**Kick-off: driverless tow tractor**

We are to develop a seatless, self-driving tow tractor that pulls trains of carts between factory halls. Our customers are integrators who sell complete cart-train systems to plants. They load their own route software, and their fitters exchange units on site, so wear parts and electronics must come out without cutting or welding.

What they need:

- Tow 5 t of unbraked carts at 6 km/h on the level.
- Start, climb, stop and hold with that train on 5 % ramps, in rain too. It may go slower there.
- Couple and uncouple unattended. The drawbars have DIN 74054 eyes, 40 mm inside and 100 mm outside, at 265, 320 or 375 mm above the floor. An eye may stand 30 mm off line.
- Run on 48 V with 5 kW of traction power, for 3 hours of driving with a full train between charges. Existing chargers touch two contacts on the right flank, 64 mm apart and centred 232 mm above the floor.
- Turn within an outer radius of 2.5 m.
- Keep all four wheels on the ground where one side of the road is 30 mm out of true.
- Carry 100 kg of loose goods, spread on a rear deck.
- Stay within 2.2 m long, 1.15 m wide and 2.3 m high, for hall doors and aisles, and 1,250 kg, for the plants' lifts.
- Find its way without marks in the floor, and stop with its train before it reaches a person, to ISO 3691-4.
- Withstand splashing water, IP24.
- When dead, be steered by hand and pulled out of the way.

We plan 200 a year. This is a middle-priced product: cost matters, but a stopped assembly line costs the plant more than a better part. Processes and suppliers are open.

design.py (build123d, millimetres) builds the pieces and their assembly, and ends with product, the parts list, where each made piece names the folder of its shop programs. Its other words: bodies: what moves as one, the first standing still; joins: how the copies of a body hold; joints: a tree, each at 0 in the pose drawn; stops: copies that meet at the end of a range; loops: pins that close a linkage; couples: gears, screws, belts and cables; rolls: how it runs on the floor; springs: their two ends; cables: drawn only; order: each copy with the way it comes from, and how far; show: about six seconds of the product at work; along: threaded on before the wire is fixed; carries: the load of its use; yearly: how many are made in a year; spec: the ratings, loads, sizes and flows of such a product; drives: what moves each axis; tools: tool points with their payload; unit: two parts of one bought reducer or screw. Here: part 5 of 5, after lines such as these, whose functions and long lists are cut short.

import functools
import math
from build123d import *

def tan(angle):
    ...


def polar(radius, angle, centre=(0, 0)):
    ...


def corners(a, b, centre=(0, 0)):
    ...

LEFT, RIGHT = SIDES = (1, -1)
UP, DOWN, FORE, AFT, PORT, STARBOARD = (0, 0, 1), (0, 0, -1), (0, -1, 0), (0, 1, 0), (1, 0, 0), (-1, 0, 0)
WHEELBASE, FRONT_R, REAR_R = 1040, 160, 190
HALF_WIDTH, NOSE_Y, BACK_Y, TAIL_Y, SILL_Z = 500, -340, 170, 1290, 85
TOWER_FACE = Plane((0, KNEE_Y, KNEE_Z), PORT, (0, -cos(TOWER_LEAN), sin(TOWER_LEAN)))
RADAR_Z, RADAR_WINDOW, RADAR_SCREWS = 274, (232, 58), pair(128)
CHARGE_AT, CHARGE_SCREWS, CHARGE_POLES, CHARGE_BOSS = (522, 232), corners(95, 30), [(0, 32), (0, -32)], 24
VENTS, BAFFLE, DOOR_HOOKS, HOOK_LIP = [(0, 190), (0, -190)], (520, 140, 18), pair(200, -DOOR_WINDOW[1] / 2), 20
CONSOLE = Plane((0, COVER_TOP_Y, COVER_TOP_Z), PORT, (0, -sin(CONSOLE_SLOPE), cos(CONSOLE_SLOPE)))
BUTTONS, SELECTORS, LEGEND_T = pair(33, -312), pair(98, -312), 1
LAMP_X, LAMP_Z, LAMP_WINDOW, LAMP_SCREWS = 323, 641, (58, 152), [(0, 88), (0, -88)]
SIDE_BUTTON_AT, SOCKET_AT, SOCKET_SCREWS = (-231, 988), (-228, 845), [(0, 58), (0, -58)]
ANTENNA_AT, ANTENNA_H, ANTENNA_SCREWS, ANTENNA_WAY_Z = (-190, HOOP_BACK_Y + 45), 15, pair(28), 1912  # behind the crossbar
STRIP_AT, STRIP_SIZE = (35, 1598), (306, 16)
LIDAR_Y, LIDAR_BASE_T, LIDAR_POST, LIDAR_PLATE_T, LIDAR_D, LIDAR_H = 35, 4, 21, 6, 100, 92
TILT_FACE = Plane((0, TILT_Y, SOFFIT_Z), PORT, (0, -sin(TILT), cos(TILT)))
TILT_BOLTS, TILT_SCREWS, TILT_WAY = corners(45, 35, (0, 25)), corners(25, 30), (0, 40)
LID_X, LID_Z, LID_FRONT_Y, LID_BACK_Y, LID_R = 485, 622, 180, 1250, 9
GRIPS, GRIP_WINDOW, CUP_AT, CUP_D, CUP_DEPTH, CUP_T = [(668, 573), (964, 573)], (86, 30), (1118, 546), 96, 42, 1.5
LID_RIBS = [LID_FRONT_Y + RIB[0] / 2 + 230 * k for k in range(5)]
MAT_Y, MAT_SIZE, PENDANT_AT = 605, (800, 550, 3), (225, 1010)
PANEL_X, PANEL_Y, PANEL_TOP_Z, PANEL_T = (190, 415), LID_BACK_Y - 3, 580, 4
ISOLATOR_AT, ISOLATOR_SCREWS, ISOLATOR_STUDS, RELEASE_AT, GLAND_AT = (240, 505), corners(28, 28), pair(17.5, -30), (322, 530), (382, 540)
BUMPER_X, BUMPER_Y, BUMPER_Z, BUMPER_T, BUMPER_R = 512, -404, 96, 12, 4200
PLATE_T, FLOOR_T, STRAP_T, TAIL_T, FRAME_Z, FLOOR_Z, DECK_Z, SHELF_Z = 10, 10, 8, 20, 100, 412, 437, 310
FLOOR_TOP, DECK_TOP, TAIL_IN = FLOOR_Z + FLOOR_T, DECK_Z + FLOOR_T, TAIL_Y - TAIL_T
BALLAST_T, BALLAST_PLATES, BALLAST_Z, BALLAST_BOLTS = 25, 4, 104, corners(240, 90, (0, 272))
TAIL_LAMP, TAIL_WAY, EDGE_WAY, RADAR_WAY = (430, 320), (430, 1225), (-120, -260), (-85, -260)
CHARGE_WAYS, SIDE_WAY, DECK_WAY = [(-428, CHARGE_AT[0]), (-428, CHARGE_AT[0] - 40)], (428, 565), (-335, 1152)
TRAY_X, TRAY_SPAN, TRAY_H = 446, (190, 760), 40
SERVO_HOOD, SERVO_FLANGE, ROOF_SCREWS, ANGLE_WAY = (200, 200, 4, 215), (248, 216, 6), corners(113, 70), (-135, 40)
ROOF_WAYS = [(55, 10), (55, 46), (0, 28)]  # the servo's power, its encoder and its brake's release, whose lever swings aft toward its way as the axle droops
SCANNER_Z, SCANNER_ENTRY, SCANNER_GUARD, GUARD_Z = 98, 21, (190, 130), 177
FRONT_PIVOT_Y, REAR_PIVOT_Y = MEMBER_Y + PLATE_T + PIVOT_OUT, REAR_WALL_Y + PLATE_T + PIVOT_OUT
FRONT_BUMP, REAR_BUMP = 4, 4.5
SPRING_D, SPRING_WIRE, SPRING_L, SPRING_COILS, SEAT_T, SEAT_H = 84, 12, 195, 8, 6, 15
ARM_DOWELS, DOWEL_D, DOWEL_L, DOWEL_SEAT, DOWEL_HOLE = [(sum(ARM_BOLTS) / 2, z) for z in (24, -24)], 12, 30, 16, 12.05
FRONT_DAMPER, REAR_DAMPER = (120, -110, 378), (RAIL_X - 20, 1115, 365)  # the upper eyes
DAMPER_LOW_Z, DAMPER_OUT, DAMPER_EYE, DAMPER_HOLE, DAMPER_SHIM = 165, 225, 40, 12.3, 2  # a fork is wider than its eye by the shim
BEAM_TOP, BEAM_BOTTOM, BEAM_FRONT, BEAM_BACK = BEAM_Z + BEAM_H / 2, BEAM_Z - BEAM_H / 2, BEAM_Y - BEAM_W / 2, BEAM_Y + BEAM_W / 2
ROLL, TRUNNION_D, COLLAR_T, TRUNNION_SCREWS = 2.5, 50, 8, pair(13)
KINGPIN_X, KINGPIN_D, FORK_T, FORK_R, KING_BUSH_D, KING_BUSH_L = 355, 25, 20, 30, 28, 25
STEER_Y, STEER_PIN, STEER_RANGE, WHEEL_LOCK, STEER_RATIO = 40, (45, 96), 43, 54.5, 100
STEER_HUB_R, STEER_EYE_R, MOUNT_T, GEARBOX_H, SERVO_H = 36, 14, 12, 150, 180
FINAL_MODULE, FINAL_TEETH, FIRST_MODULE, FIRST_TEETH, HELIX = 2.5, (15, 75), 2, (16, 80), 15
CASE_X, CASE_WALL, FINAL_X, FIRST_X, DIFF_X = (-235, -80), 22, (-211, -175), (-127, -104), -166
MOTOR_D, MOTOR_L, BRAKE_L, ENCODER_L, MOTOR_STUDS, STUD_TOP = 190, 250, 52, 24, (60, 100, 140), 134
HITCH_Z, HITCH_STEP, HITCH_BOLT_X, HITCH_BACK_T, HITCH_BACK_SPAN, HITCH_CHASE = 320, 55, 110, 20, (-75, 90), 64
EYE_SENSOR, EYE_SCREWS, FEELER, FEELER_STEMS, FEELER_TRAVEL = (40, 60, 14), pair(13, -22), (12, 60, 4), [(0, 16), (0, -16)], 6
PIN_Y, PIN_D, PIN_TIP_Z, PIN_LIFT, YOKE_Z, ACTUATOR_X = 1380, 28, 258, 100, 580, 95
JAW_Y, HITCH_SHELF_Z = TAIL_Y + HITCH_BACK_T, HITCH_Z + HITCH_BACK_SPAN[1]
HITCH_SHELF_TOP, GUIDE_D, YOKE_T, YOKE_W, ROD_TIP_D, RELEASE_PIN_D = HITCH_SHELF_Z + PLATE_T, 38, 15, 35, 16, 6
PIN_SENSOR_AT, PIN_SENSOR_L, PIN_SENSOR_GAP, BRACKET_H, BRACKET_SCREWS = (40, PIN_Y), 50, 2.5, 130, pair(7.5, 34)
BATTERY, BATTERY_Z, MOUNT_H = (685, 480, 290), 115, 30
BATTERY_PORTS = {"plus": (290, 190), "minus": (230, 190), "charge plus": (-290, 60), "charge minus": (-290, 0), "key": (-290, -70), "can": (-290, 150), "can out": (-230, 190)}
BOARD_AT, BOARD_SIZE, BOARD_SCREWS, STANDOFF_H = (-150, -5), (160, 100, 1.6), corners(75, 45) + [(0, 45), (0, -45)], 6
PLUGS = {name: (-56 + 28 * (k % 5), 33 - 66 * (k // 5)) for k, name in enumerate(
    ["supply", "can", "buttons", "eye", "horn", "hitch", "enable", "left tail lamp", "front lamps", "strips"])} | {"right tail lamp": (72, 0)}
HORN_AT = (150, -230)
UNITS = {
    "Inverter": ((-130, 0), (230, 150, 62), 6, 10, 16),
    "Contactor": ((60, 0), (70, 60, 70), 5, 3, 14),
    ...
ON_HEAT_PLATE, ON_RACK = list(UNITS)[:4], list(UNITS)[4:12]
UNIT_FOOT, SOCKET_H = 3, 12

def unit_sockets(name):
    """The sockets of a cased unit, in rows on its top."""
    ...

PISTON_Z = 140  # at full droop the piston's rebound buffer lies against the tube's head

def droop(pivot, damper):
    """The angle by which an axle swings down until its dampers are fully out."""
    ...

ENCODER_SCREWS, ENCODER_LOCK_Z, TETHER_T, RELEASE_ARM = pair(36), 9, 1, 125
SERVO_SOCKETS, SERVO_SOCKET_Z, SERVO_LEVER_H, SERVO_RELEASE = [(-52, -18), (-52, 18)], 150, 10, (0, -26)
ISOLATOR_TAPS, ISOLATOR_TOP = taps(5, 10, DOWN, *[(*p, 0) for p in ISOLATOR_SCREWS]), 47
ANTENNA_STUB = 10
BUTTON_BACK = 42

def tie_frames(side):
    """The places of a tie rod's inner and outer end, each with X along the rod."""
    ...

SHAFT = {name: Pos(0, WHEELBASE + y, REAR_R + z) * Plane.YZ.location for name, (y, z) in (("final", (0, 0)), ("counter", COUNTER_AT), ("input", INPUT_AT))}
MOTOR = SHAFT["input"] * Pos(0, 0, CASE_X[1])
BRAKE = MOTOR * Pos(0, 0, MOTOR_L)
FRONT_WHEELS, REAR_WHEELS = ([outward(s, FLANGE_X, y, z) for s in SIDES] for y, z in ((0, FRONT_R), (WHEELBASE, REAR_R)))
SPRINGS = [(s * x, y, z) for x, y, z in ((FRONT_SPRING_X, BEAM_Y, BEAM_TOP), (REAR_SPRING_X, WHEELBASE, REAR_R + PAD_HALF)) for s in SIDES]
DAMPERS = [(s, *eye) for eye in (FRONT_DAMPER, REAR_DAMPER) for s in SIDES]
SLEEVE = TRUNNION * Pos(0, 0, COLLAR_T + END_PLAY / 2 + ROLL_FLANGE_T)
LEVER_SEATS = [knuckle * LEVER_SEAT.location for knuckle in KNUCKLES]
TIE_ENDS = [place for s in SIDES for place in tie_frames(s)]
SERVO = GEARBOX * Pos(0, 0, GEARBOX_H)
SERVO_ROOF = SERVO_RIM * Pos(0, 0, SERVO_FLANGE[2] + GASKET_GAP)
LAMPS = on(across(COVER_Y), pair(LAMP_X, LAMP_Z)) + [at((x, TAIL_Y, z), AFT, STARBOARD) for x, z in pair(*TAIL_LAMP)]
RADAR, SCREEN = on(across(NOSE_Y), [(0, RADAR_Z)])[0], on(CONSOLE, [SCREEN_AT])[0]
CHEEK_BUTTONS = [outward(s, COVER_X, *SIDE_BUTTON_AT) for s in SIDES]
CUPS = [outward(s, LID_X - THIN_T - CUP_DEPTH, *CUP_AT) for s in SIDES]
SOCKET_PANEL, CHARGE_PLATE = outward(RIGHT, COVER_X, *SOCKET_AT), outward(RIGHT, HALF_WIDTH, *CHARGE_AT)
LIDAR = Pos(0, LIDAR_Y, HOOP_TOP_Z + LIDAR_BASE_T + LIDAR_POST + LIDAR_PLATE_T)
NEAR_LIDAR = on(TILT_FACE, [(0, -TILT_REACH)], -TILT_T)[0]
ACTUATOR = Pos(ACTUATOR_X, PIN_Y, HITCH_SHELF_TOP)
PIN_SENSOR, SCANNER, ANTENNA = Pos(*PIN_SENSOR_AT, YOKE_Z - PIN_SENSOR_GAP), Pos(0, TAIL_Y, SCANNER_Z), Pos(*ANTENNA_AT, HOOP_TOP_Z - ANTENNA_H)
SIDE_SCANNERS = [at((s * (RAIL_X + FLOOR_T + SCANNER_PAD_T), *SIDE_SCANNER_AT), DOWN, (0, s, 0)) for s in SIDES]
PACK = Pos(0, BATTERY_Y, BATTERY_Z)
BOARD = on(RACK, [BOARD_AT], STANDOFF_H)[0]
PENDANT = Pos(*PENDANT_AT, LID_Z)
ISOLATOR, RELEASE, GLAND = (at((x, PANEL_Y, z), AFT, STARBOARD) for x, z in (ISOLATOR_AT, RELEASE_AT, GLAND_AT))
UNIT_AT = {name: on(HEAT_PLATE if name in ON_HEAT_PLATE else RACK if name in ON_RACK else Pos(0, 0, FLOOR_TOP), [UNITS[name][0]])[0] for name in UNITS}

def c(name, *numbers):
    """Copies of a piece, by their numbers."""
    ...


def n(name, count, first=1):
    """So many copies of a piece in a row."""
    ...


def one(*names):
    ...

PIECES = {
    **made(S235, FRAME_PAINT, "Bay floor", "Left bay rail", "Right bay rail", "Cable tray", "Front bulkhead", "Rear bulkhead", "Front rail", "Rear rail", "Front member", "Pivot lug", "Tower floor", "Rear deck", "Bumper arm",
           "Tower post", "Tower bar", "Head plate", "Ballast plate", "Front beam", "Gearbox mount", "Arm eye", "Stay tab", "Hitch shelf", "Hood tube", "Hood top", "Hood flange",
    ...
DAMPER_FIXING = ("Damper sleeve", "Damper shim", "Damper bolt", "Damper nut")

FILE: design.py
BODIES = {
    "frame": one("Bay floor"),
    "swing frame": one("Cross tube", "Pendulum sleeve") + c("Grease nipple", 3) + n("Damper lug", 4, 5) + [copy for name in ("Front arm", "Arm eye", "Pivot bush", "Pendulum bush") for copy in n(name, 2)]
    + [copy for name in DAMPER_FIXING for copy in c(name, 1, 3)],
    "front axle": one("Front beam", "Trunnion", "Trunnion plate", "Gearbox mount", "Steering gearbox", "Steering stator", "Sensor plate", "Angle sensor") + n("Fork plate", 4) + n("Gearbox screw", 4) + n("Servo screw", 4)
    + [copy for name in ("Trunnion screw", "Beam web", "Lock stop", "Kingpin", "Kingpin lock", "Thrust washer", "Sensor plate screw", "Angle screw", "Spring seat", "Seat screw", "Buffer") for copy in n(name, 2)],
    "centre arm": one("Centre arm", "Arm hub", "Gearbox output", "Angle magnet") + c("Rod end ball", 1, 3) + c("Rod bolt", 1, 3) + c("Rod nut", 1, 3),
    "steering rotor": one("Steering rotor", "Gearbox input", "Hub set screw"),
    "rear axle": one("Axle housing", "Motor housing", "Motor stator", "Brake", "Encoder", "Stay tab", "Lateral stay") + n("Motor screw", 4) + n("Brake screw", 3)
    + n("Arm dowel", 4) + n("Arm washer", 4) + n("Arm bolt", 4)
    + [copy for name in ("Differential bearing", "Countershaft bearing", "Input bearing", "Axle bearing", "Axle seal", "Motor bearing", "Encoder screw", "Rear arm", "Stay bolt") for copy in n(name, 2)]
    + [copy for name in ("Arm eye", "Pivot bush", "Spring seat", "Seat screw", "Buffer") for copy in n(name, 2, 3)] + [copy for name in DAMPER_FIXING for copy in c(name, 5, 7)],
    "differential": one("Differential"),
    "countershaft": one("Countershaft"),
    "motor rotor": one("Motor rotor", "Input shaft", "Brake disc", "Encoder hub", "Encoder lock"),
    "hitch pin": one("Hitch pin", "Yoke", "Yoke screw", "Release pin", "Actuator rod"),
    "eye feeler": one("Eye feeler"),
}
FRONT_PIVOT, REAR_PIVOT, STEER_AXIS = (0, FRONT_PIVOT_Y, FRONT_R), (0, REAR_PIVOT_Y, REAR_R), (0, STEER_Y, FRONT_R)
FRONT_DROOP, REAR_DROOP = droop(FRONT_PIVOT[1:], FRONT_DAMPER), droop(REAR_PIVOT[1:], REAR_DAMPER)


def hinge(name, on_body, moves, point, axis, **more):
    return {"name": name, "type": "hinge", "on": on_body, "moves": moves, "at": list(point), "axis": list(axis), **more}


# Both axles rise and fall on trailing arms. The front beam also rolls on its trunnion, by 39 from wheel to wheel, so both driven wheels keep their load on a twisted road
JOINTS = [
    hinge("front suspension", "frame", "swing frame", FRONT_PIVOT, PORT, range=[-FRONT_DROOP, FRONT_BUMP]),
    hinge("pendulum", "swing frame", "front axle", SLEEVE.position, AFT, range=[-ROLL, ROLL]),
    hinge("rear suspension", "frame", "rear axle", REAR_PIVOT, PORT, range=[-REAR_DROOP, REAR_BUMP]),
    hinge("steering", "front axle", "centre arm", STEER_AXIS, UP, range=[-STEER_RANGE, STEER_RANGE]),
    hinge("steering rotor", "front axle", "steering rotor", SERVO.position, UP),
    hinge("traction", "rear axle", "differential", SHAFT["final"].position + Vector(DIFF_X, 0, 0), PORT),
    hinge("countershaft", "rear axle", "countershaft", SHAFT["counter"].position + Vector(DIFF_X, 0, 0), PORT),
    hinge("motor rotor", "rear axle", "motor rotor", MOTOR.position, PORT),
    {"name": "hitch", "type": "slide", "on": "frame", "moves": "hitch pin", "at": [0, PIN_Y, HITCH_SHELF_TOP], "axis": list(UP), "range": [0, PIN_LIFT]},
    {"name": "eye feeler", "type": "slide", "on": "frame", "moves": "eye feeler", "at": [0, JAW_Y + EYE_SENSOR[2], HITCH_Z], "axis": list(FORE), "range": [0, FEELER_TRAVEL], "holds_by": "load"},
]
LOOPS = []
for k, (side, hand) in enumerate(zip(SIDES, ("left", "right")), 1):
    inner, outer = tie_frames(side)
    BODIES |= {
        f"{hand} tie rod": c("Tie rod", k) + n("Rod end", 2, 2 * k - 1) + n("Jam nut", 2, 2 * k - 1),
        f"{hand} knuckle": [f"{name}-{k}" for name in ("Knuckle", "Thrust race", "Thrust seal", "Grease nipple", "Steering lever", "Inner cone", "Outer cone", "Hub washer", "Hub nut", "Split pin")]
        + [copy for name in ("Kingpin bush", "Lever screw") for copy in n(name, 2, 2 * k - 1)] + [f"{name}-{2 * k}" for name in ("Rod end ball", "Rod bolt", "Rod nut")],
        f"{hand} front wheel": [f"{name}-{k}" for name in ("Front hub", "Hub seal", "Inner cup", "Outer cup", "Grease cap", "Front rim", "Front tyre", "Front cap", "Cap screw")] + n("Wheel bolt", 5, 5 * k - 4),
        f"{hand} rear wheel": one(f"{hand.title()} half shaft") + [f"{name}-{k}" for name in ("Rear rim", "Rear tyre", "Rear cap")] + c("Cap screw", k + 2) + n("Wheel bolt", 5, 5 * k + 6),
    }
    JOINTS += [
        hinge(f"{hand} tie rod", "centre arm", f"{hand} tie rod", inner.position, UP),
        hinge(f"{hand} kingpin", "front axle", f"{hand} knuckle", (side * KINGPIN_X, 0, FRONT_R), UP),
        hinge(f"{hand} front wheel", f"{hand} knuckle", f"{hand} front wheel", FRONT_WHEELS[k - 1].position, PORT),
        hinge(f"{hand} rear wheel", "rear axle", f"{hand} rear wheel", REAR_WHEELS[k - 1].position, PORT),
    ]
    LOOPS += [{"between": [f"{hand} tie rod", f"{hand} knuckle"], "at": list(outer.position), "axis": list(UP)}]
for k, (side, x, y, top) in enumerate(DAMPERS, 1):
    name, shut = f"{'left' if side == LEFT else 'right'} {'front' if k < 3 else 'rear'} damper", DAMPER_OUT - top + DAMPER_LOW_Z
    BODIES |= {f"{name} rod": c("Damper rod", k), f"{name} tube": c("Damper tube", k)}
    JOINTS += [hinge(f"{name} eye", "frame", f"{name} rod", (side * x, y, top), PORT),
               {"name": name, "type": "slide", "on": f"{name} rod", "moves": f"{name} tube", "at": [side * x, y, DAMPER_LOW_Z + PISTON_Z], "axis": list(UP), "range": [-shut, shut + 2]}]
    LOOPS += [{"between": [f"{name} tube", "swing frame" if k < 3 else "rear axle"], "at": [side * x, y, DAMPER_LOW_Z], "axis": list(PORT)}]


def joined(kind, piece, *others):
    return [[piece, other, kind] for other in others]


BAY_RAILS = one("Left bay rail", "Right bay rail")
JOINS = [
    # MAG fillets on the frame and the axles
    *joined("weld", "Bay floor-1", *BAY_RAILS),
    *joined("weld", "Front bulkhead-1", "Bay floor-1", *BAY_RAILS, *n("Front rail", 2)),
    *joined("weld", "Rear bulkhead-1", "Bay floor-1", *BAY_RAILS, *n("Rear rail", 2), *n("Pivot lug", 2, 3)),
    *joined("weld", "Front member-1", *n("Front rail", 2), *n("Pivot lug", 2), *n("Bumper arm", 2), "Tow eye-1", "Nose-1"),
    *[[rail, pad, "weld"] for rail, pad in zip(n("Front rail", 2) + n("Rear rail", 2), n("Buffer pad", 4))],
    *joined("weld", "Tail plate-1", *n("Rear rail", 2), "Rear deck-1", "Scanner guard-1"), *joined("weld", "Ballast shelf-1", "Tail plate-1", *n("Rear rail", 2)),
    *joined("weld", "Tower floor-1", *n("Front rail", 2), "Front bulkhead-1", *n("Tower post", 4), *n("Damper lug", 4), "Nose-1"), *joined("weld", "Servo hood-1", *one("Tower floor", "Servo flange")),
    *joined("weld", "Rear deck-1", *n("Rear rail", 2), "Rear bulkhead-1", *n("Damper hanger", 2), "Switch panel-1"),
    *[join for bar in n("Tower bar", 2) for join in joined("weld", bar, *n("Tower post", 2))],
    *joined("weld", "Head plate-1", *c("Tower post", 1, 3)), *joined("weld", "Head plate-2", *c("Tower post", 2, 4)),
    *joined("weld", "Front beam-1", *n("Beam web", 2), *n("Fork plate", 4), *n("Lock stop", 2), *one("Trunnion", "Gearbox mount")),
    *joined("weld", "Cross tube-1", *n("Front arm", 2), *n("Damper lug", 4, 5), "Pendulum sleeve-1"),
    *[join for jaw in n("Jaw plate", 2) for join in joined("weld", jaw, *n("Jaw cheek", 2))],
    *[[arm, eye, "weld"] for arm, eye in zip(n("Front arm", 2) + n("Rear arm", 2), n("Arm eye", 4))], ["Rear arm-2", "Stay tab-1", "weld"],
    *joined("weld", "Hitch back-1", *n("Jaw plate", 2), "Hitch shelf-1"), *joined("weld", "Hood tube-1", *one("Hood top", "Hood flange")), ["Centre arm-1", "Arm hub-1", "weld"],
    # Seams of the body, the cover and the hoop, dressed flush
    *joined("weld", "Left skirt-1", *one("Nose", "Shoulder", "Tower floor", "Rear deck", "Tail plate", "Front bulkhead", "Rear bulkhead"), "Left bay rail-1", "Cable tray-1", "Skirt tab-1", *n("Lid tab", 2)),
    *joined("weld", "Right skirt-1", *one("Nose", "Shoulder", "Tower floor", "Rear deck", "Tail plate", "Front bulkhead", "Rear bulkhead"), "Right bay rail-1", "Cable tray-2", "Skirt tab-2", *n("Lid tab", 2, 3)),

    *joined("weld", "Shoulder-1", *one("Nose", "Left tower side", "Right tower side")),
    *joined("weld", "Tower back-1", *one("Left tower side", "Right tower side", "Brow")),
    *joined("weld", "Front cover-1", *one("Left cheek", "Right cheek")), ["Left cheek-1", "Cover pin-1", "weld"], ["Right cheek-1", "Cover pin-2", "weld"],
    *[join for face in one("Hoop back", "Hoop front") for join in joined("weld", face, *one("Hoop band", "Soffit"), *n("Leg wall", 2))],
    *joined("weld", "Leg wall-1", "Hoop foot-1"), *joined("weld", "Leg wall-2", "Hoop foot-2"), *joined("weld", "Hoop band-1", *n("Hoop foot", 2)), ["Hoop back-1", "Antenna shelf-1", "weld"],
    *joined("weld", "Lid-1", *n("Lid rib", len(LID_RIBS)), *n("Button cup", 2)), *joined("weld", "Back door-1", *n("Vent baffle", 2), *n("Door hook", 2)),
    *joined("glue", "Hoop band-1", *n("Light strip", 2)), ["Lid-1", "Deck mat-1", "glue"],  # acrylic foam tape
    *joined("glue", "Hoop band-1", *n("Leg seal", 2)), ["Brow-1", "Console seal-1", "glue"], ["Left tower side-1", "Corner seal-1", "glue"], ["Right tower side-1", "Corner seal-2", "glue"],
    ["Tower back-1", "Lid seal-1", "glue"], ["Back door-1", "Door gasket-1", "glue"], ["Servo roof-1", "Roof gasket-1", "glue"],
    ["Back door-1", "Grip-5", "snap"], *joined("snap", "Tower back-1", *n("Blanking plug", 6)),
    *joined("snap", "Lid-1", *n("Grip", 4)), *joined("magnet", "Lid-1", *n("Magnet", 2)), *joined("glue", "Pendant-1", *n("Magnet", 2)),
    ["Hoop band-1", "Hoop grommet-1", "snap"], ["Hoop back-1", "Antenna grommet-1", "snap"], ["Soffit-1", "Soffit grommet-1", "snap"], *joined("snap", "Right bay rail-1", *n("Charge grommet", 2)),
    *joined("snap", "Tower floor-1", *n("Plate grommet", 3)), *joined("snap", "Rear deck-1", *n("Plate grommet", 2, 4), "Deck grommet-1"), ["Hitch shelf-1", "Hitch grommet-1", "snap"],
    *[[rail, grommet, "snap"] for rail, grommet in zip(BAY_RAILS, n("Plate grommet", 2, 6))], *joined("snap", "Servo roof-1", "Servo grommet-1", *n("Roof grommet", 2)), ["Yoke-1", "Release pin-1", "snap"],
    *joined("press", "Tail plate-1", *n("Tail bush", 2)), *joined("press", "Axle housing-1", *n("Arm dowel", 4)),
    *[[eye, bush, "press"] for eye, bush in zip(n("Arm eye", 4), n("Pivot bush", 4))],
    *[join for k in (1, 2) for join in joined("press", f"Knuckle-{k}", *n("Kingpin bush", 2, 2 * k - 1)) + joined("press", f"Head plate-{k}", f"Hoop pin-{k}")
      + joined("press", f"Front hub-{k}", f"Inner cup-{k}", f"Outer cup-{k}", f"Hub seal-{k}", f"Grease cap-{k}")],
    ["Hitch shelf-1", "Pin guide-1", "press"], *joined("press", "Pendulum sleeve-1", *n("Pendulum bush", 2)),
    # Clinched: the sheet flows into a groove of the nut or standoff
    *joined("press", "Tower back-1", *n("Door nut", 8)), *joined("press", "Left cheek-1", *n("Cover nut", 3)), *joined("press", "Right cheek-1", *n("Cover nut", 3, 4), *n("Socket nut", 2)),
    *joined("press", "Right skirt-1", *n("Charge nut", 4)), *joined("press", "Hoop band-1", *n("Lidar nut", 4)), *joined("press", "Electronics plate-1", *n("Standoff", 6)),
    *joined("press", "Charge plate-1", *n("Charge pad", 2)),  # the pads come moulded into their plate
]


def put(copies, way=None, travel=60, **more):
    return {"put": copies, **({"from": list(way), "travel": travel} if way else {}), **more}


def both(copies, travel=60, inward=False):
    """The left and then the right half of the copies, each from its own side, or from the middle."""
    half = len(copies) // 2
    return [put(copies[:half], STARBOARD if inward else PORT, travel), put(copies[half:], PORT if inward else STARBOARD, travel)]


def group(name, *steps):
    return {"group": name, "steps": list(steps)}


def hub_steps(k, out):
    back = [-v for v in out]
    return [group(f"hub {k}", put(c("Front hub", k)), put(c("Inner cup", k) + c("Inner cone", k), back), put(c("Hub seal", k), back), put(c("Outer cup", k) + c("Outer cone", k), out)),
            put([f"@hub {k}"], out, 120), put(c("Hub washer", k), out), put(c("Hub nut", k), out), put(c("Split pin", k), UP, 40), put(c("Grease cap", k), out)]


def knuckle_steps(k, out):
    aft = Plane(LEVER_SEATS[k - 1]).z_dir
    return [group(f"knuckle {k}", put(c("Knuckle", k)), put(c("Kingpin bush", 2 * k - 1), UP), put(c("Kingpin bush", 2 * k), DOWN), put(c("Steering lever", k), aft),
                  put(n("Lever screw", 2, 2 * k - 1), aft, 100), put(c("Grease nipple", k), [-v for v in out], 20),
                  put(c("Thrust race", k) + c("Thrust washer", k), UP, 20), put(c("Thrust seal", k), UP, 20)),
            put([f"@knuckle {k}"], out, 130), put(c("Kingpin", k), UP, 130), put(c("Kingpin lock", k), out, 25)]


def damper_steps(k, out):
    eyes = 2 * k - 1
    bolts = put(n("Damper bolt", 2, eyes), out, 90) if k > 2 else put(n("Damper bolt", 2, eyes), path=[[200 * v for v in out], [0, 0, -400]])
    return [put(c("Damper tube", k) + c("Damper rod", k) + n("Damper sleeve", 2, eyes), DOWN, 340), put(n("Damper shim", 2, eyes), DOWN, 340),
            bolts, put(n("Damper nut", 2, eyes), [-v for v in out], 30)]


def tie_steps(k):
    along = (TIE_ENDS[2 * k - 1].position - TIE_ENDS[2 * k - 2].position).normalized()
    return [group(f"tie rod {k}", put(c("Tie rod", k)), put(c("Jam nut", 2 * k - 1), -along), put(c("Jam nut", 2 * k), along),
                  put(c("Rod end", 2 * k - 1) + c("Rod end ball", 2 * k - 1), -along), put(c("Rod end", 2 * k) + c("Rod end ball", 2 * k), along)),
            put([f"@tie rod {k}"], AFT, 120), put(n("Rod bolt", 2, 2 * k - 1), UP, 70), put(n("Rod nut", 2, 2 * k - 1), DOWN, 30)]


def arm_steps(k, out):
    return [group(f"rear arm {k}", put(c("Rear arm", k)), put(c("Arm eye", k + 2), out, 80), *([put(one("Stay tab"), PORT)] if k == 2 else []),
                  put(c("Pivot bush", k + 2) + c("Pivot sleeve", k + 2), out, 80)),
            put(n("Arm dowel", 2, 2 * k - 1), out), put([f"@rear arm {k}"], path=[[out[0] * (DOWEL_L - DOWEL_SEAT + 2), 0, 0], [0, -200, 0]]), put(n("Arm washer", 2, 2 * k - 1), out), put(n("Arm bolt", 2, 2 * k - 1), out)]


def side_scanner_steps(k, out):
    return [group(f"side scanner {k}", put(c("Scanner pad", k)), put(c("Side scanner", k) + c("Scanner window", k + 1), out), put(n("Scanner screw", 4, 4 * k + 1), out, 120)),
            put([f"@side scanner {k}"], DOWN, 130), put(n("Pad screw", 2, 2 * k - 1), [-v for v in out])]


INTO_TOWER = [[0, 0, 120], [0, -500, 0]]
ORDER = [
    put(one("Bay floor")), *both(BAY_RAILS), put(one("Front bulkhead"), FORE), put(one("Rear bulkhead"), AFT),
    put(n("Front rail", 2), FORE), put(one("Front member"), FORE), put(n("Bumper arm", 2), FORE), put(n("Rear rail", 2), AFT), put(n("Pivot lug", 4), DOWN, 140),
    put(n("Buffer pad", 4), DOWN, 200), put(one("Tow eye"), AFT),
    put(one("Tail plate"), AFT), put(one("Scanner guard"), AFT), put(one("Ballast shelf"), DOWN), put(one("Tower floor"), UP), put(one("Rear deck"), UP), put(n("Damper lug", 4) + n("Damper hanger", 2), DOWN, 350),
    put(one("Servo hood", "Switch panel"), UP), put(one("Servo flange"), UP), put(n("Tower post", 4), UP), put(n("Tower bar", 2), AFT), put(n("Head plate", 2), UP), put(n("Hoop pin", 2), UP, 30),
    group("right skirt", put(one("Right skirt")), put(n("Charge nut", 4), PORT)),
    put(one("Nose"), FORE, 200), *both(["Left skirt-1", "@right skirt"]), *both(n("Cable tray", 2), 80, True), put(n("Lid tab", 4), UP), put(n("Skirt tab", 2), FORE), put(n("Skirt screw", 2), FORE),
    group("tower shell", put(one("Tower back")), put(n("Door nut", 8), FORE, 20), put(one("Brow"), TOWER_FACE.z_dir), *both(one("Left tower side", "Right tower side")), put(one("Shoulder"), FORE, 500)),
    put(["@tower shell"], UP, 760), put(n("Charge grommet", 2) + one("Deck grommet") + n("Plate grommet", 7), UP, 20), put(n("Tail bush", 2), AFT, 30),
    *[put(c("Ballast plate", k + 1), path=[[0, (k - BALLAST_PLATES) * BALLAST_T - 2, 0], [0, 0, -350]]) for k in range(BALLAST_PLATES)], put(n("Ballast bolt", 4), FORE, 130),
    put(n("Lamp", 2, 3) + n("Lamp lens", 2, 3), AFT), put(n("Tail lamp screw", 4), FORE, 30),
    put(one("Radar", "Radome"), FORE), put(n("Radar screw", 2), AFT, 20), put(one("Rear scanner", "Scanner window"), AFT), put(n("Scanner screw", 4), AFT, 120),
    put(one("Charge plate") + n("Charge pad", 2), STARBOARD), put(n("Charge screw", 4), STARBOARD),
    *side_scanner_steps(1, PORT), *side_scanner_steps(2, STARBOARD),
    put(n("Spring seat", 4, 5), DOWN, 350), put(n("Seat screw", 4, 5), DOWN, 40),

    group("front axle", put(one("Front beam")), *both(n("Beam web", 2)), put(c("Fork plate", 1, 3), UP), put(c("Fork plate", 2, 4), DOWN), put(one("Trunnion"), FORE, 90), put(n("Lock stop", 2), AFT), put(one("Gearbox mount"), UP),
          group("swing frame", put(one("Cross tube")), put(one("Pendulum sleeve"), AFT, 140), put(n("Damper lug", 4, 5), AFT), *both(n("Front arm", 2)), *both(n("Arm eye", 2), 80),
                put(c("Pendulum bush", 1), AFT), put(c("Pendulum bush", 2), FORE), put(c("Grease nipple", 3), DOWN, 20),
                *[put(c("Pivot bush", k) + c("Pivot sleeve", k), way, 80) for k, way in ((1, PORT), (2, STARBOARD))]),
          put(["@swing frame"], FORE, 200), put(one("Trunnion plate"), FORE), put(n("Trunnion screw", 2), FORE),
          *knuckle_steps(1, PORT), *knuckle_steps(2, STARBOARD), *hub_steps(1, PORT), *hub_steps(2, STARBOARD),
          put(one("Steering gearbox", "Gearbox output", "Gearbox input"), UP, 90), put(n("Gearbox screw", 4), DOWN, 90), put(one("Steering stator", "Steering rotor"), UP), put(n("Servo screw", 4), UP, 200),
          put(one("Hub set screw"), STARBOARD),
          group("centre arm", put(one("Centre arm")), put(one("Arm hub"), UP)), put(["@centre arm"], DOWN, 90), put(one("Angle magnet"), DOWN), *tie_steps(1), *tie_steps(2),
          group("sensor plate", put(one("Sensor plate")), put(one("Angle sensor"), UP), put(n("Angle screw", 2), UP)),
          put(["@sensor plate"], DOWN, 80), put(n("Sensor plate screw", 2), DOWN),
          put(n("Buffer", 2), UP), put(n("Spring seat", 2), UP), put(n("Seat screw", 2), UP), put(n("Front spring", 2), UP)),
    put(["@front axle"], DOWN, 500), put(c("Pivot shim", 1, 2, 5, 6), DOWN, 80), *both(n("Pivot bolt", 2), 125, True), *both(n("Pivot nut", 2), 30),
    *damper_steps(1, PORT), *damper_steps(2, STARBOARD),

    group("rear axle", put(one("Axle housing", "Differential", "Countershaft", "Input shaft", "Left half shaft", "Right half shaft")
                           + [copy for name in ("Differential bearing", "Countershaft bearing", "Input bearing", "Axle bearing", "Axle seal") for copy in n(name, 2)]),
          put(one("Motor housing", "Motor stator", "Motor rotor") + n("Motor bearing", 2), PORT, 120), put(n("Motor screw", 4), PORT),
          put(one("Brake", "Brake disc"), PORT, 90), put(n("Brake screw", 3), PORT, 80), put(one("Encoder", "Encoder hub"), PORT), put(n("Encoder screw", 2), PORT),
          put(one("Encoder lock"), DOWN, 30),
          *arm_steps(1, PORT), *arm_steps(2, STARBOARD), put(one("Lateral stay"), DOWN, 80), put(n("Stay bolt", 2), DOWN),
          put(n("Buffer", 2, 3), UP), put(n("Spring seat", 2, 3), UP), put(n("Seat screw", 2, 3), UP), put(n("Rear spring", 2), UP)),
    put(["@rear axle"], DOWN, 450), put(c("Pivot shim", 3, 4, 7, 8), DOWN, 110), *both(n("Pivot bolt", 2, 3), 125, True), *both(n("Pivot nut", 2, 3), 30),
    *damper_steps(3, PORT), *damper_steps(4, STARBOARD),
    *[step for k, out in ((1, PORT), (2, STARBOARD)) for step in (
        put(c("Front rim", k) + c("Front tyre", k), out, 140), put(c("Rear rim", k) + c("Rear tyre", k), out, 140), put(n("Wheel bolt", 5, 5 * k - 4) + n("Wheel bolt", 5, 5 * k + 6), out, 80),
        put(c("Front cap", k) + c("Rear cap", k), out), put(c("Cap screw", k, k + 2), out))],

    group("hitch", put(one("Hitch back")), put(n("Jaw plate", 2), AFT), put(n("Jaw cheek", 2), AFT, 200), put(one("Hitch shelf"), UP), put(one("Eye sensor", "Eye feeler"), AFT, 200), put(n("Eye screw", 2), AFT, 200),
          put(one("Pin guide"), UP), put(one("Hitch grommet"), UP), put(one("Hitch pin"), UP, 260), put(one("Actuator", "Actuator rod"), UP), put(n("Actuator screw", 4), UP, 200),
          group("pin sensor", put(one("Sensor bracket")), group("sensor", put(one("Pin sensor")), put(c("Sensor nut", 1), UP)), put(["@sensor"], UP), put(c("Sensor nut", 2), DOWN, 40)),
          put(["@pin sensor"], UP, 200), put(n("Bracket screw", 2), UP, 200), put(one("Yoke"), UP), put(one("Yoke screw"), UP), put(one("Release pin"), AFT)),
    put(["@hitch"], AFT), put(n("Hitch washer", 4), AFT, 200), put(n("Hitch bolt", 4), AFT, 200),
    group("hood", put(one("Hood flange")), put(one("Hood tube"), UP), put(one("Hood top"), UP)), put(["@hood"], UP, 220), put(n("Hood screw", 2), UP, 20),
    group("bumper", put(one("Bumper rail")), put(one("Safety edge"), FORE), put(n("Edge screw", 4), DOWN)), put(["@bumper"], DOWN), put(n("Bumper screw", 4), DOWN),
    group("power plate", put(one("Heat plate")), put(one(*ON_HEAT_PLATE), UP), put(n("Inverter screw", 4) + n("Switchgear screw", 6), UP, 90)),
    put(["@power plate"], UP, 160), put(n("Heat plate screw", 4), UP),
    put(one("Isolator"), path=[[0, -38, 0], [0, 0, 160]]), put(n("Isolator screw", 4), AFT), put(one("Release handle", "Gland"), AFT), put(c("Button nut", 9) + one("Gland nut"), FORE, 50),
    put(one("Horn"), path=INTO_TOWER), put(one("Horn screw"), UP, 20), put(one("Inertial unit"), path=INTO_TOWER), put(n("Unit screw", 2, 15), UP, 20), put(n("Plate mount", 4), AFT, 30),

    group("hoop", put(one("Hoop back")), put(n("Hoop foot", 2), FORE), put(n("Leg wall", 2), FORE), put(one("Soffit"), UP),
          group("hoop band", put(one("Hoop band")), put(n("Lidar nut", 4), DOWN, 20)), put(["@hoop band"], FORE, 220), put(one("Hoop front"), FORE), put(one("Antenna shelf"), AFT),
          put(one("Hoop grommet"), UP), put(one("Antenna grommet"), AFT, 20), put(one("Soffit grommet"), DOWN), *both(n("Light strip", 2), 120, True), *both(n("Leg cover", 2), 30, True), *both(n("Leg screw", 12), 30, True),
          put(n("Leg seal", 2), in_place="wound"), put(one("Antenna"), UP), put(n("Antenna screw", 2), UP),
          group("near lidar", put(one("Tilt bracket")), put(one("Near lidar"), -TILT_FACE.z_dir), put(n("Tilt screw", 4), TILT_FACE.z_dir)), put(["@near lidar"], DOWN), put(n("Tilt bolt", 4), DOWN, 20),
          group("top lidar", put(one("Lidar plate")), put(one("Lidar", "Lidar window"), UP), put(n("Lidar screw", 3), DOWN)),
          put(one("Lidar base"), UP), put(n("Lidar post", 4), UP), put(["@top lidar"], UP), put(n("Lidar bolt", 4), UP)),
    put(["@hoop"], path=[[0, 0, 11], [0, -400, 0]]), put(n("Hoop bolt", 6), path=[[0, 0, 260], [0, -300, 0]]), put(one("Console seal") + n("Corner seal", 2), TOWER_FACE.z_dir, 30),
    group("front cover", group("left cheek", put(one("Left cheek")), put(c("Cover pin", 1), -TOWER_FACE.z_dir, 20), put(n("Cover nut", 3), TOWER_FACE.z_dir, 20)),
          group("right cheek", put(one("Right cheek")), put(c("Cover pin", 2), -TOWER_FACE.z_dir, 20), put(n("Cover nut", 3, 4), TOWER_FACE.z_dir, 20), put(n("Socket nut", 2), PORT, 20)),
          put(one("Front cover")), *both(["@left cheek", "@right cheek"]), put(n("Lamp", 2) + n("Lamp lens", 2), FORE), put(n("Lamp screw", 4), AFT, 20),
          put(one("Screen", "Screen glass"), CONSOLE.z_dir), put(n("Screen screw", 4), -CONSOLE.z_dir), put(n("Legend plate", 4), CONSOLE.z_dir),
          put(n("Push button", 2) + n("Selector", 2), CONSOLE.z_dir), put(n("Button nut", 4), -CONSOLE.z_dir, 50), *both(n("Side button", 2)), *both(n("Button nut", 2, 5), 60, True),
          put(one("Socket panel"), STARBOARD), put(n("Socket screw", 2), STARBOARD)),
    put(["@front cover"], TOWER_FACE.z_dir, 400), put(n("Cover screw", 6), -TOWER_FACE.z_dir, 360), put(n("Blanking plug", 6), AFT, 20),
    group("servo roof", put(one("Servo roof")), put(one("Roof gasket"), DOWN)), put(["@servo roof"], path=[[0, 0, 40], [0, 300, 0]]), put(n("Roof screw", 4), path=[[0, 0, 40], [0, 300, 0]]),
    put(one("Servo grommet") + n("Roof grommet", 2), UP, 20),
    group("electronics", put(one("Electronics plate")), put(n("Standoff", 6), FORE), put(one(*ON_RACK), AFT), put(n("Computer screw", 4) + n("Unit screw", 14), AFT, 80),
          put(one("Control board"), AFT), put(n("Board screw", 6), AFT)),
    put(["@electronics"], AFT, 300), put(n("Plate screw", 4), AFT, 260),
    group("door", put(one("Back door")), put(n("Vent baffle", 2) + n("Door hook", 2), FORE), put(one("Door gasket"), FORE), put(c("Grip", 5), AFT)),
    put(["@door"], path=[[0, 0, HOOK_LIP + 2], [0, 60, 0]]), put(n("Door screw", 8), AFT), put(one("Lid seal"), AFT, 30),

    put(n("Battery mount", 4), UP), put(one("Battery"), UP, 520), put(n("Battery screw", 4), UP),
    group("lid", put(one("Lid")), *both(n("Button cup", 2), 60, True), put(n("Lid rib", len(LID_RIBS)), path=[[0, 80, 0], [0, 0, -200]]), *both(n("Stop button", 2), 100), *both(n("Button nut", 2, 7), 60, True),
          *both(n("Grip", 4)), put(one("Deck mat"), UP)),
    put(["@lid"], UP, 300), *both(n("Lid screw", 4)),
    group("pendant", put(one("Pendant")), put(n("Magnet", 2), DOWN)), put(["@pendant"], UP),
]


def lead(d, finish, *way, first="frame", last="frame", carried=0):
    """A cable past these corner points, with round bends; so many points at its end move with the last body."""
    points, stations = [Vector(p) for p in way], []
    ways = [(b - a).normalized() for a, b in zip(points, points[1:])]
    for point, before, after in zip(points[1:], ways, ways[1:]):
        if (before - after).length > 0.01:
            back = 3.3 * d * tan(before.get_angle(after) / 2) + 1
            stations += [(point - before * back, before), (point + after * back, after)]
    stations = [(points[0], ways[0]), *stations, (points[-1], ways[-1])]
    stations = [s for s, following in zip(stations, stations[1:] + [None]) if not following or (following[0] - s[0]).dot(s[1]) > 2]
    return {"d": d, "finish": finish, "through": [[last if k >= len(stations) - carried else first, [round(v, 1) for v in p], [round(v, 3) for v in w]] for k, (p, w) in enumerate(stations)]}


def spot(place, *local):
    return ((place.location if isinstance(place, Plane) else place) * Pos(*local)).position


def socket(name, k):
    return spot(UNIT_AT[name], *unit_sockets(name)[k], UNITS[name][1][2] + SOCKET_H)


def plug(name):
    return spot(BOARD, *PLUGS[name], BOARD_SIZE[2])


def port(name):
    return spot(PACK, *BATTERY_PORTS[name], BATTERY[2] + 15)


def patch(a, b, y, d=5, finish="black rubber"):
    """From one socket of the electronics plate to another, in the plane y behind it."""
    elbow = [(b.X, y, a.Z)] if min(abs(a.X - b.X), abs(a.Z - b.Z)) > 7 * d + 4 else []
    return lead(d, finish, a, (a.X, y, a.Z), *elbow, (b.X, y, b.Z), b)


def arch_over(a, b, z, finish, d=11, **more):
    """From one upright terminal to another."""
    return lead(d, finish, a, (a.X, a.Y, z), (b.X, b.Y, z), b, **more)


def to_lane(a, y, x, z):
    """From a socket of the electronics plate across the tower to x, and down or up to z."""
    return [a, (a.X, y, a.Z), (x, y, a.Z), (x, y, z)]


def to_front(a, y, x, z):
    """From a socket of the electronics plate down or up to z, and across to a lane beside the plate."""
    return [a, (a.X, y, a.Z), (a.X, y, z), (x, y, z)]


def in_tray(side, k, end=TRAY_SPAN[1] + 30):
    """Aft along place k of a cable tray."""
    x, z = side * (TRAY_X + 9 + 11 * (k % 4)), DECK_TOP + 9 + 11 * (k // 4)
    return [(x, TRAY_SPAN[0] - 10, z), (x, end, z)]


def by_tray(a, y, side, k, end=TRAY_SPAN[1] + 30):
    """From a socket of the electronics plate down the tower, and along a cable tray."""
    run = in_tray(side, k, end)
    return [*to_lane(a, y, side * (380 + 6 * k), run[0][2]), *run]


def through_tail(a, y, k, x, z):
    """From a socket of the electronics plate along the right tray, down through the deck, across the ballast's face, and aft at x and z."""
    u, v = corners(3, 3, DECK_WAY)[k]
    over, under = DECK_TOP + 35 + 6 * k, DECK_Z - 45 + 6 * k
    return [*by_tray(a, y, RIGHT, 6 + k), (-400, 880, over), (u, 1000, over), (u, v, over), (u, v, under), (x, v, under), (x, v, z)]


def to_hitch(a, y, k, s):
    """Through the tail plate, up the chase of the hitch's back, over the upper jaw and up into the hood."""
    x, middle, top = 3 * s, TAIL_Y + HITCH_BACK_T / 2 + 2, HITCH_Z + HITCH_CHASE
    return [*through_tail(a, y, k, x, HITCH_Z + 2), (x, middle, HITCH_Z + 2), (x, middle, top), (x, JAW_Y + 30, top), (PIN_SENSOR_AT[0] + 2.5 * s, PIN_Y, top)]


def through_roof(k, z):
    """Down through the servo's roof from that height, to where a lead turns across the hood with slack for the axle's travel."""
    x, y, _ = spot(SERVO_ROOF, *ROOF_WAYS[k], 0)
    return [(x, y, z), (x, y, UNDER_ROOF[k])]


def wound(turns):
    """The pendant's spare lead, wound round the pendant."""
    loop = [(-100, 51), (-100, -51), (100, -51), (100, 51)] * turns
    return [spot(PENDANT, *corner, 4 + 1.7 * k) for k, corner in enumerate(loop[:-2] + [(140, -51), (140, 0), (95, 0)])]


def isolator(k):
    u, v = ISOLATOR_STUDS[k]
    return spot(ISOLATOR, u, ISOLATOR_TOP, v - PANEL_T)


def safety(k):
    return socket("Safety controller", k)


def down_on(b, z):
    return [(b.X, b.Y, z), b]


RED, ORANGE, BLUE, SIGNAL, SAFETY, PLAIN = "#b3261e rubber", "#e06a10 rubber", "#2457a6 rubber", "#77797d rubber", "#d9b310 rubber", "black rubber"
BESIDE_RACK, OVER_RACK, CROSSBAR_Z, UNDER_ROOF = 300, 1124, 1925, (603, 603, 620)  # under the servo's roof the release cable passes over the power cable
STUDS = [spot(MOTOR, 0, STUD_TOP, z) for z in MOTOR_STUDS]
BUTTON_ENDS = sorted((spot(CONSOLE, u, v, LEGEND_T - BUTTON_BACK) for u, v in BUTTONS + SELECTORS), key=lambda p: p.X)
UNDER_CONSOLE = -CONSOLE.z_dir * 30
BRAKE_ENTRY, SCREEN_ENTRY, RELEASE_ENTRY = spot(BRAKE, 0, 76, 30), spot(SCREEN, 0, 0, -32), spot(BRAKE, -82, RELEASE_ARM, BRAKE_L)
ENCODER_ENTRIES = [spot(BRAKE, *polar(28, 90 - 15 * s), BRAKE_L + 12) for s in SIDES]
THERMISTOR_ENTRY, ACTUATOR_ENTRY = spot(MOTOR, 22, STUD_TOP - 18, 45), spot(ACTUATOR, -25, 0, 28)
NEAR_ENTRY, ANGLE_ENTRY = spot(NEAR_LIDAR, 0, 72, -28), Vector(*polar(19, 225, (0, STEER_Y)), BEAM_BOTTOM + 7)
KEY_ENTRIES = [spot(SOCKET_PANEL, 0, v, -22) for v in (32, 16)]

# 48 V rail: battery, 51.2 V, 210 A (400 A peak), 35 mm2 through the 300 A fuse, isolator and contactor to the inverter, whose three phases feed the traction motor.
#   One pole of the key switch holds the battery's own output switch, so with the key off every rail is dead. The isolator's knob is outside, at the tail.
#   A 10 mm2 pair runs from the isolator, through the 60 A fuse beside it, to the fuse box. From there two-core cables feed the steering drive (40 A fuse; the servo's
#   power cable, which also has its brake's pair, and its encoder cable), both converters (10 A and 3 A) and the inverter's key input (5 A), from which the inverter
#   precharges its link: the contactor closes only once the link is within 3 V. The 48 V rail floats against the chassis.
#   The charging pads, 100 A, go to the battery's own charge switch, which leaves them dead until the charger answers.
# 24 V rail: converter, 15 A: computer (with screen and inertial unit), safety controller (with its sensors) and control board.
#   The board switches horn, hitch actuator, head, tail, brake and reversing lights, and the left and the right indicators and light strips, each on a channel of its own.
#   It reads the console's buttons, the eye sensor and the actuator's two end switches.
# 12 V rail: converter, 5 A: router (8 W), whose coaxial leads go up the hoop to the antenna, and the PoE switch, which feeds both lidars through their cables (25 W with them).
# CAN: one line with its own ground wire, from the board (120 ohm) through computer, safety controller, steering drive and battery to the inverter (120 ohm).
#   The ports of the three units on 48 V are isolated.
# Stop circuit: the stop buttons on both cheeks and both sides of the lid, pendant, key, safety edge, radar, both side scanners, rear scanner, encoder, inclinometer,
#   steering angle and pin sensor reach the safety controller on two channels; it also reads the contactor's mirror contact and the brake's release switch.
#   The encoder's second output and the motor's thermistor go to the inverter.
#   The radar sees 60 degrees to each side of the nose, and each side scanner from 17 degrees off the flank, ahead and behind: in a bend its field takes in all the ground
#   inside, and the speed falls to 0.7 m/s at full lock. Backward it is 0.3 m/s, under the rear scanner's field. A drawbar is pulled only while the pin sensor sees the pin home.
#   A stop first ramps the motor down with the steering held (SS1); then the outputs drop contactor, brake coils and the safe torque off of both motor drives, and the
#   servo's brake holds the steering. The ramp and the brake's first stage give 16 N m, 2.1 kN at the road, under the 2.3 that the rear tyres hold in rain, so they keep
#   turning. The second stage closes at a standstill, which encoder and radar must both report; the two hold the laden train on 5.5 %.
#   The handle at the tail opens both brakes. The steering's gearbox doesn't lock, so the wheels of a dead tractor are then set by hand at the tyres.
#   Two relay contacts of the controller feed the hitch's bridge, only at a standstill, with no stop pressed and nobody at the jaws: a stop cuts all three drives.
# The lid's stop buttons have a loop of spare cable, and are unplugged under the lifted lid. Plugs and the ties on trays and posts are left out
CABLES = [
    arch_over(port("plus"), socket("Fuse holder", 1), 575, RED), arch_over(socket("Fuse holder", 0), isolator(1), 592, RED),
    arch_over(isolator(0), socket("Contactor", 2), 592, RED), arch_over(socket("Contactor", 0), socket("Inverter", 9), 580, RED),
    arch_over(port("minus"), socket("Inverter", 8), 572, PLAIN),
    *[arch_over(socket("Inverter", 5 + k), stud, 588, ORANGE, last="rear axle", carried=2) for k, stud in enumerate(STUDS)],
    arch_over(socket("Inverter", 3), ENCODER_ENTRIES[0], 555, SIGNAL, 6, last="rear axle", carried=1), arch_over(socket("Inverter", 4), THERMISTOR_ENTRY, 565, SIGNAL, 4, last="rear axle", carried=2),
    arch_over(port("can out"), socket("Inverter", 0), 555, SIGNAL, 6),
    *[lead(10, finish, spot(CHARGE_PLATE, *pole, -CHARGE_BOSS), (*way, CHARGE_AT[1] + pole[1]), (*way, 470), *down_on(port(name), 470))
      for pole, way, name, finish in zip(CHARGE_POLES, CHARGE_WAYS, ("charge plus", "charge minus"), (RED, PLAIN))],
    arch_over(isolator(0), socket("Branch fuse", 0), 580, RED, 7),
    lead(7, RED, *by_tray(socket("Fuse box", 4), 100, LEFT, 7), (425, 880, 500), (340, 1000, 545), *down_on(socket("Branch fuse", 1), 545)),
    lead(7, PLAIN, *by_tray(socket("Fuse box", 3), 110, LEFT, 6), (410, 880, 500), (330, 1020, 590), *down_on(socket("Inverter", 8), 590)),
    lead(5, RED, *by_tray(socket("Fuse box", 5), 80, RIGHT, 5), (-420, 880, 500), (-320, 1000, 582), *down_on(socket("Inverter", 2), 582)),
    lead(5, RED, KEY_ENTRIES[1], (-BESIDE_RACK + 12, *tuple(KEY_ENTRIES[1])[1:]), (-BESIDE_RACK + 12, SOCKET_AT[0], DECK_TOP + 9), (-BESIDE_RACK + 12, 10, DECK_TOP + 9),
         (-TRAY_X - 9, TRAY_SPAN[0] - 10, DECK_TOP + 9), (-TRAY_X - 9, 340, DECK_TOP + 9), (-TRAY_X - 9, port("key").Y, 505), *down_on(port("key"), 505)),
    patch(socket("Fuse box", 0), socket("Steering drive", 4), 60, 8, RED), patch(socket("Fuse box", 1), socket("Converter 24 V", 3), 45, 6, RED),
    patch(socket("Fuse box", 2), socket("Converter 12 V", 2), 30, 5, RED),
    patch(socket("Converter 24 V", 0), plug("supply"), 70, 6, RED), patch(socket("Converter 24 V", 1), socket("Computer", 4), 80, 6, RED),
    patch(socket("Converter 24 V", 2), safety(0), 55, 5, RED),
    patch(socket("Converter 12 V", 0), socket("Ethernet switch", 3), 90, 5, RED), patch(socket("Converter 12 V", 1), socket("Router", 1), 75, 5, RED),
    patch(socket("Computer", 5), socket("Ethernet switch", 0), 60, 6, BLUE), patch(socket("Ethernet switch", 4), socket("Router", 0), 35, 6, BLUE),
    patch(plug("can"), socket("Computer", 1), 55, 5, SIGNAL), patch(socket("Computer", 3), safety(9), 48, 5, SIGNAL), patch(safety(10), socket("Steering drive", 1), 42, 5, SIGNAL),
    lead(6, SIGNAL, *by_tray(socket("Steering drive", 5), 105, RIGHT, 4, 560), (-TRAY_X - 9, port("can").Y, 505), *down_on(port("can"), 505)),
    patch(safety(1), socket("Steering drive", 0), 112, 5, SAFETY), patch(safety(11), plug("enable"), 66, 5, SAFETY),
    lead(5, SAFETY, *by_tray(safety(8), 92, RIGHT, 2), (-410, 880, 500), (-330, 1000, 570), *down_on(socket("Inverter", 1), 570)),
    *[lead(d, finish, a, (a.X, STEER_Y + ROOF_WAYS[k][1], a.Z), *through_roof(k, 690), *down_on(spot(SERVO, *SERVO_SOCKETS[k], SERVO_SOCKET_Z), UNDER_ROOF[k]), last="front axle", carried=2)
      for k, (d, finish, a) in enumerate(((10, ORANGE, socket("Steering drive", 3)), (6, SIGNAL, socket("Steering drive", 2))))],
    lead(5, SAFETY, safety(14), (safety(14).X, 56, safety(14).Z), (safety(14).X, 56, 560), (*ANGLE_WAY, 500), (*ANGLE_WAY, 330), (-110, 4, 240), (-110, 4, ANGLE_ENTRY.Z), (-36, 4, ANGLE_ENTRY.Z), ANGLE_ENTRY,
         last="front axle", carried=7),

    *[lead(5, SAFETY, *by_tray(safety(k), y, s, 1), (s * 380, 880, 520), (s * 380, 1060, 520), (s * 430, 1060, 570), (s * 430, 830, 570), (s * 360, 830, CUP_AT[1]), (s * 360, *CUP_AT), spot(cup, 0, 0, -BUTTON_BACK))
      for s, k, y, cup in zip(SIDES, (2, 7), (62, 50), CUPS)],
    lead(5, SAFETY, *by_tray(safety(3), 86, LEFT, 5), (395, 880, 505), (socket("Contactor", 1).X, 1040, 565), *down_on(socket("Contactor", 1), 565)),
    lead(5, SAFETY, *by_tray(safety(4), 98, LEFT, 4), (400, 830, 495), (BRAKE_ENTRY.X, 830, 525), *down_on(BRAKE_ENTRY, 525), last="rear axle", carried=2),
    lead(5, SAFETY, *by_tray(safety(12), 114, LEFT, 11), (430, 900, 510), *down_on(ENCODER_ENTRIES[1], 535), last="rear axle", carried=1),
    lead(6, PLAIN, spot(RELEASE, 3, 0, -BUTTON_BACK), (RELEASE_AT[0] - 3, 1020, RELEASE_AT[1]), (RELEASE_AT[0], RELEASE_ENTRY.Y, RELEASE_ENTRY.Z), RELEASE_ENTRY, last="rear axle", carried=2),  # Bowden cables
    lead(6, PLAIN, spot(RELEASE, -3, 0, -BUTTON_BACK), (RELEASE_AT[0] + 3, 1060, RELEASE_AT[1]), (400, 900, 490), *in_tray(LEFT, 8)[::-1], (415, 14, DECK_TOP + 31), (415, 14, 690), *through_roof(2, 690),
         *down_on(spot(SERVO, *SERVO_RELEASE, SERVO_H + SERVO_LEVER_H), UNDER_ROOF[2]), last="front axle", carried=2),
    lead(4, SAFETY, safety(15), (safety(15).X, 70, safety(15).Z), (safety(15).X, 70, 460), (*EDGE_WAY, 460),
         (*EDGE_WAY, 270), (EDGE_WAY[0], -300, 200), (EDGE_WAY[0], -300, BUMPER_Z - 5), (EDGE_WAY[0], BUMPER_Y + 2, BUMPER_Z - 5)),
    lead(5, SAFETY, safety(16), (safety(16).X, 84, safety(16).Z), (safety(16).X, 84, 475), (*RADAR_WAY, 475), (*RADAR_WAY, RADAR_Z), (0, RADAR_WAY[1], RADAR_Z), spot(RADAR, 0, 0, -28)),
    lead(5, SAFETY, *through_tail(safety(13), 104, 3, 0, SCANNER_Z + SCANNER_ENTRY), spot(SCANNER, 0, 0, SCANNER_ENTRY)),
    lead(4, SAFETY, *to_hitch(safety(5), 92, 2, RIGHT), spot(PIN_SENSOR, -2.5, 0, -PIN_SENSOR_L)),
    *[lead(5, SAFETY, *by_tray(safety(k), y, s, lane, SIDE_WAY[1] - 110), (s * (TRAY_X + 9), SIDE_WAY[1] - 50, 505), (s * SIDE_WAY[0], SIDE_WAY[1], 505), (s * SIDE_WAY[0], SIDE_WAY[1], 270),
           *down_on(spot(scanner, s * 35, 30, 0), 215)) for s, k, y, lane, scanner in zip(SIDES, (20, 21), (112, 114), (9, 10), SIDE_SCANNERS)],
    *[lead(5, SAFETY, *to_front(safety(k), 72 + 10 * s, s * BESIDE_RACK, SIDE_BUTTON_AT[1]), (s * BESIDE_RACK, *SIDE_BUTTON_AT), spot(place, 0, 0, -BUTTON_BACK))
      for s, k, place in zip(SIDES, (18, 19), CHEEK_BUTTONS)],
    lead(6, PLAIN, *by_tray(safety(6), 74, LEFT, 10), (GLAND_AT[0], 900, GLAND_AT[1] - 40), (GLAND_AT[0], 1090, GLAND_AT[1] - 40), (GLAND_AT[0], 1170, GLAND_AT[1]), (GLAND_AT[0], TAIL_Y + 10, GLAND_AT[1]),
         (GLAND_AT[0], TAIL_Y + 10, LID_Z + 4), (GLAND_AT[0], wound(4)[0].Y, LID_Z + 4), *wound(4)),
    lead(5, SAFETY, *to_front(safety(17), 45, -BESIDE_RACK, KEY_ENTRIES[0].Z + 60), (-BESIDE_RACK, -160, KEY_ENTRIES[0].Z + 60), (-BESIDE_RACK, *tuple(KEY_ENTRIES[0])[1:]), KEY_ENTRIES[0]),

    lead(7, BLUE, *to_front(socket("Ethernet switch", 1), 60, -250, OVER_RACK - 4), (-330, 4, OVER_RACK - 4), (-330, 4, CROSSBAR_Z + 8), (0, LIDAR_Y, CROSSBAR_Z + 8), spot(LIDAR, 0, 0, -12)),
    lead(6, BLUE, *to_front(socket("Ethernet switch", 2), 75, -250, OVER_RACK - 10), (-334, 17, OVER_RACK - 10), (-334, 17, CROSSBAR_Z - 8), (*TILT_WAY, CROSSBAR_Z - 8),
         (*TILT_WAY, (NEAR_ENTRY + TILT_FACE.y_dir * 20).Z), NEAR_ENTRY + TILT_FACE.y_dir * 20, NEAR_ENTRY),
    lead(7, PLAIN, *to_front(socket("Router", 2), 30, -290, OVER_RACK - 18), (-340, 1, OVER_RACK - 18), (-340, 1, ANTENNA_WAY_Z), (ANTENNA_AT[0], 1, ANTENNA_WAY_Z),
         *down_on(spot(ANTENNA, 0, 0, -ANTENNA_STUB), ANTENNA_WAY_Z)),
    *[lead(4, PLAIN, *to_front(plug("strips"), 95 + 5 * s, s * 260, OVER_RACK), (s * 346, 10, OVER_RACK), (s * 346, 10, 1300), (s * 362, STRIP_AT[0], 1390), (s * 362, STRIP_AT[0], STRIP_AT[1] - STRIP_SIZE[0] / 2 - 9))
      for s in SIDES],
    lead(6, BLUE, *to_front(socket("Computer", 2), 65, 0, (SCREEN_ENTRY + UNDER_CONSOLE).Z), SCREEN_ENTRY + UNDER_CONSOLE, SCREEN_ENTRY),
    *[lead(4, finish, *to_lane(a, y, x, z), (x, b.Y, z), *down_on(b, z)) for finish, a, y, x, z, b in (
        (SIGNAL, socket("Computer", 0), 135, -190, 495, socket("Inertial unit", 0)), (SAFETY, safety(22), 128, -200, 510, socket("Inertial unit", 1)))],
    lead(5, SIGNAL, *to_front(plug("buttons"), 45, BESIDE_RACK, 965), (BESIDE_RACK, -170, 965), (BUTTON_ENDS[-1].X, -170, 965), BUTTON_ENDS[-1] + UNDER_CONSOLE, BUTTON_ENDS[-1]),
    *[lead(4, SIGNAL, a, a + UNDER_CONSOLE, b + UNDER_CONSOLE, b) for a, b in zip(BUTTON_ENDS, BUTTON_ENDS[1:])],

    *[lead(4, PLAIN, *to_front(plug("front lamps"), 34 + 4 * s, s * BESIDE_RACK, 770), (s * BESIDE_RACK, -170, 770), (s * LAMP_X, -240, LAMP_Z), spot(lamp, 0, 0, -20)) for s, lamp in zip(SIDES, LAMPS)],
    *[lead(5, PLAIN, *by_tray(plug(f"{hand} tail lamp"), 76, s, 3), (s * TAIL_WAY[0], 880, 466), (s * TAIL_WAY[0], TAIL_WAY[1], 466), (s * TAIL_WAY[0], TAIL_WAY[1], TAIL_LAMP[1] + 55), spot(lamp, 0, 55, -20))
      for s, hand, lamp in zip(SIDES, ("left", "right"), LAMPS[2:])],
    lead(4, PLAIN, *to_lane(plug("horn"), 85, 250, 478), (250, -125, 478), (HORN_AT[0], -125, 478), (HORN_AT[0], HORN_AT[1] + 74, 478)),
    lead(5, PLAIN, *to_hitch(plug("hitch"), 108, 0, LEFT), (PIN_SENSOR_AT[0] + 2.5, PIN_Y, ACTUATOR_ENTRY.Z), ACTUATOR_ENTRY),
    lead(4, SIGNAL, *through_tail(plug("eye"), 66, 1, 0, HITCH_Z - 4), (0, JAW_Y, HITCH_Z - 4)),
]

WHEEL_RPM = 100
product = {
    "name": "Autonomous tow tractor",
    "yearly": 200,
    "pieces": PIECES,
    "bodies": BODIES,
    "joins": JOINS,
    "joints": JOINTS,
    "loops": LOOPS,
    "stops": [{"joint": "front suspension", "at": FRONT_BUMP, "between": ["Buffer-1", "Buffer pad-1"]}, {"joint": "front suspension", "at": -FRONT_DROOP, "between": ["Damper tube-1", "Damper rod-1"]},
              {"joint": "rear suspension", "at": REAR_BUMP, "between": ["Buffer-3", "Buffer pad-3"]}, {"joint": "rear suspension", "at": -REAR_DROOP, "between": ["Damper tube-3", "Damper rod-3"]},
              *[{"joint": "pendulum", "at": s * ROLL, "between": ["Front beam-1", arm]} for s, arm in zip(SIDES, n("Front arm", 2))]],
    "couples": [{"follows": "steering rotor", "drive": "steering", "ratio": STEER_RATIO, "between": ["Gearbox input-1", "Gearbox output-1"], "unit": True},
                # Straight ahead; in a bend the differential lets the outer wheel run faster
                *[{"follows": f"{hand} rear wheel", "drive": "traction", "ratio": 1, "between": [f"{hand.title()} half shaft-1", "Differential-1"], "unit": True} for hand in ("left", "right")],
                {"follows": "countershaft", "drive": "traction", "ratio": -FINAL_TEETH[1] / FINAL_TEETH[0], "between": ["Countershaft-1", "Differential-1"], "unit": True},
                {"follows": "motor rotor", "drive": "countershaft", "ratio": -FIRST_TEETH[1] / FIRST_TEETH[0], "between": ["Input shaft-1", "Countershaft-1"], "unit": True}],
    "springs": [{"copy": copy, "from": [f"{copy.split()[0].lower()} axle", [x, y, z + SEAT_T]], "to": ["frame", [x, y, z + SEAT_T + SPRING_L]]}
                for copy, (x, y, z) in zip(n("Front spring", 2) + n("Rear spring", 2), SPRINGS)],
    "drives": [{"joint": "traction", "by": ["Motor stator-1", "Motor rotor-1"], "rated": 450, "peak": 950, "speed": 6 * WHEEL_RPM, "brake": True},
               {"joint": "steering", "by": ["Steering stator-1", "Steering rotor-1"], "rated": 200, "peak": 400, "speed": 40, "brake": True},
               # The pin drops only when the drawbar's seated eye presses the feeler. What holds it is the actuator's self-locking screw, not a brake
               {"joint": "hitch", "by": ["Actuator-1", "Actuator rod-1"], "rated": 750, "peak": 750, "speed": 20, "brake": True}],
    # Both rear wheels drive
    "rolls": {"along": list(FORE), "wheels": [[f"{hand} {end} wheel", f"{end.title()} tyre-{k}"] for end in ("front", "rear") for k, hand in ((1, "left"), (2, "right"))], "driven_by": "left rear wheel"},
    "tools": [{"on": "Lid-1", "at": [0, MAT_Y, LID_Z], "payload_kg": 100}],
    "carries": [{"on": ["Lid-1"], "newtons": 1000}, {"on": ["Jaw plate-1", "Jaw plate-2"], "newtons": 4200, "way": list(AFT)}],
    "cables": CABLES,
    "order": ORDER,
    "show": [{"move": {"hitch": PIN_LIFT}, "seconds": 0.8}, {"move": {"traction": -90}, "seconds": 0.9}, {"move": {"hitch": 0}, "seconds": 0.8}, {"light": True, "seconds": 0.3},
             {"move": {"traction": 180}, "seconds": 1.3}, {"move": {"steering": 40, "traction": 270}, "seconds": 0.9}, {"move": {"steering": -40, "traction": 360}, "seconds": 1.2},
             {"move": {"steering": 0, "traction": 450}, "seconds": 0.9}],
    "spec": {"grams": 1100000, "size": [None, None, 2088], "volts": 48, "watts": 5000, "ip": 24},
}
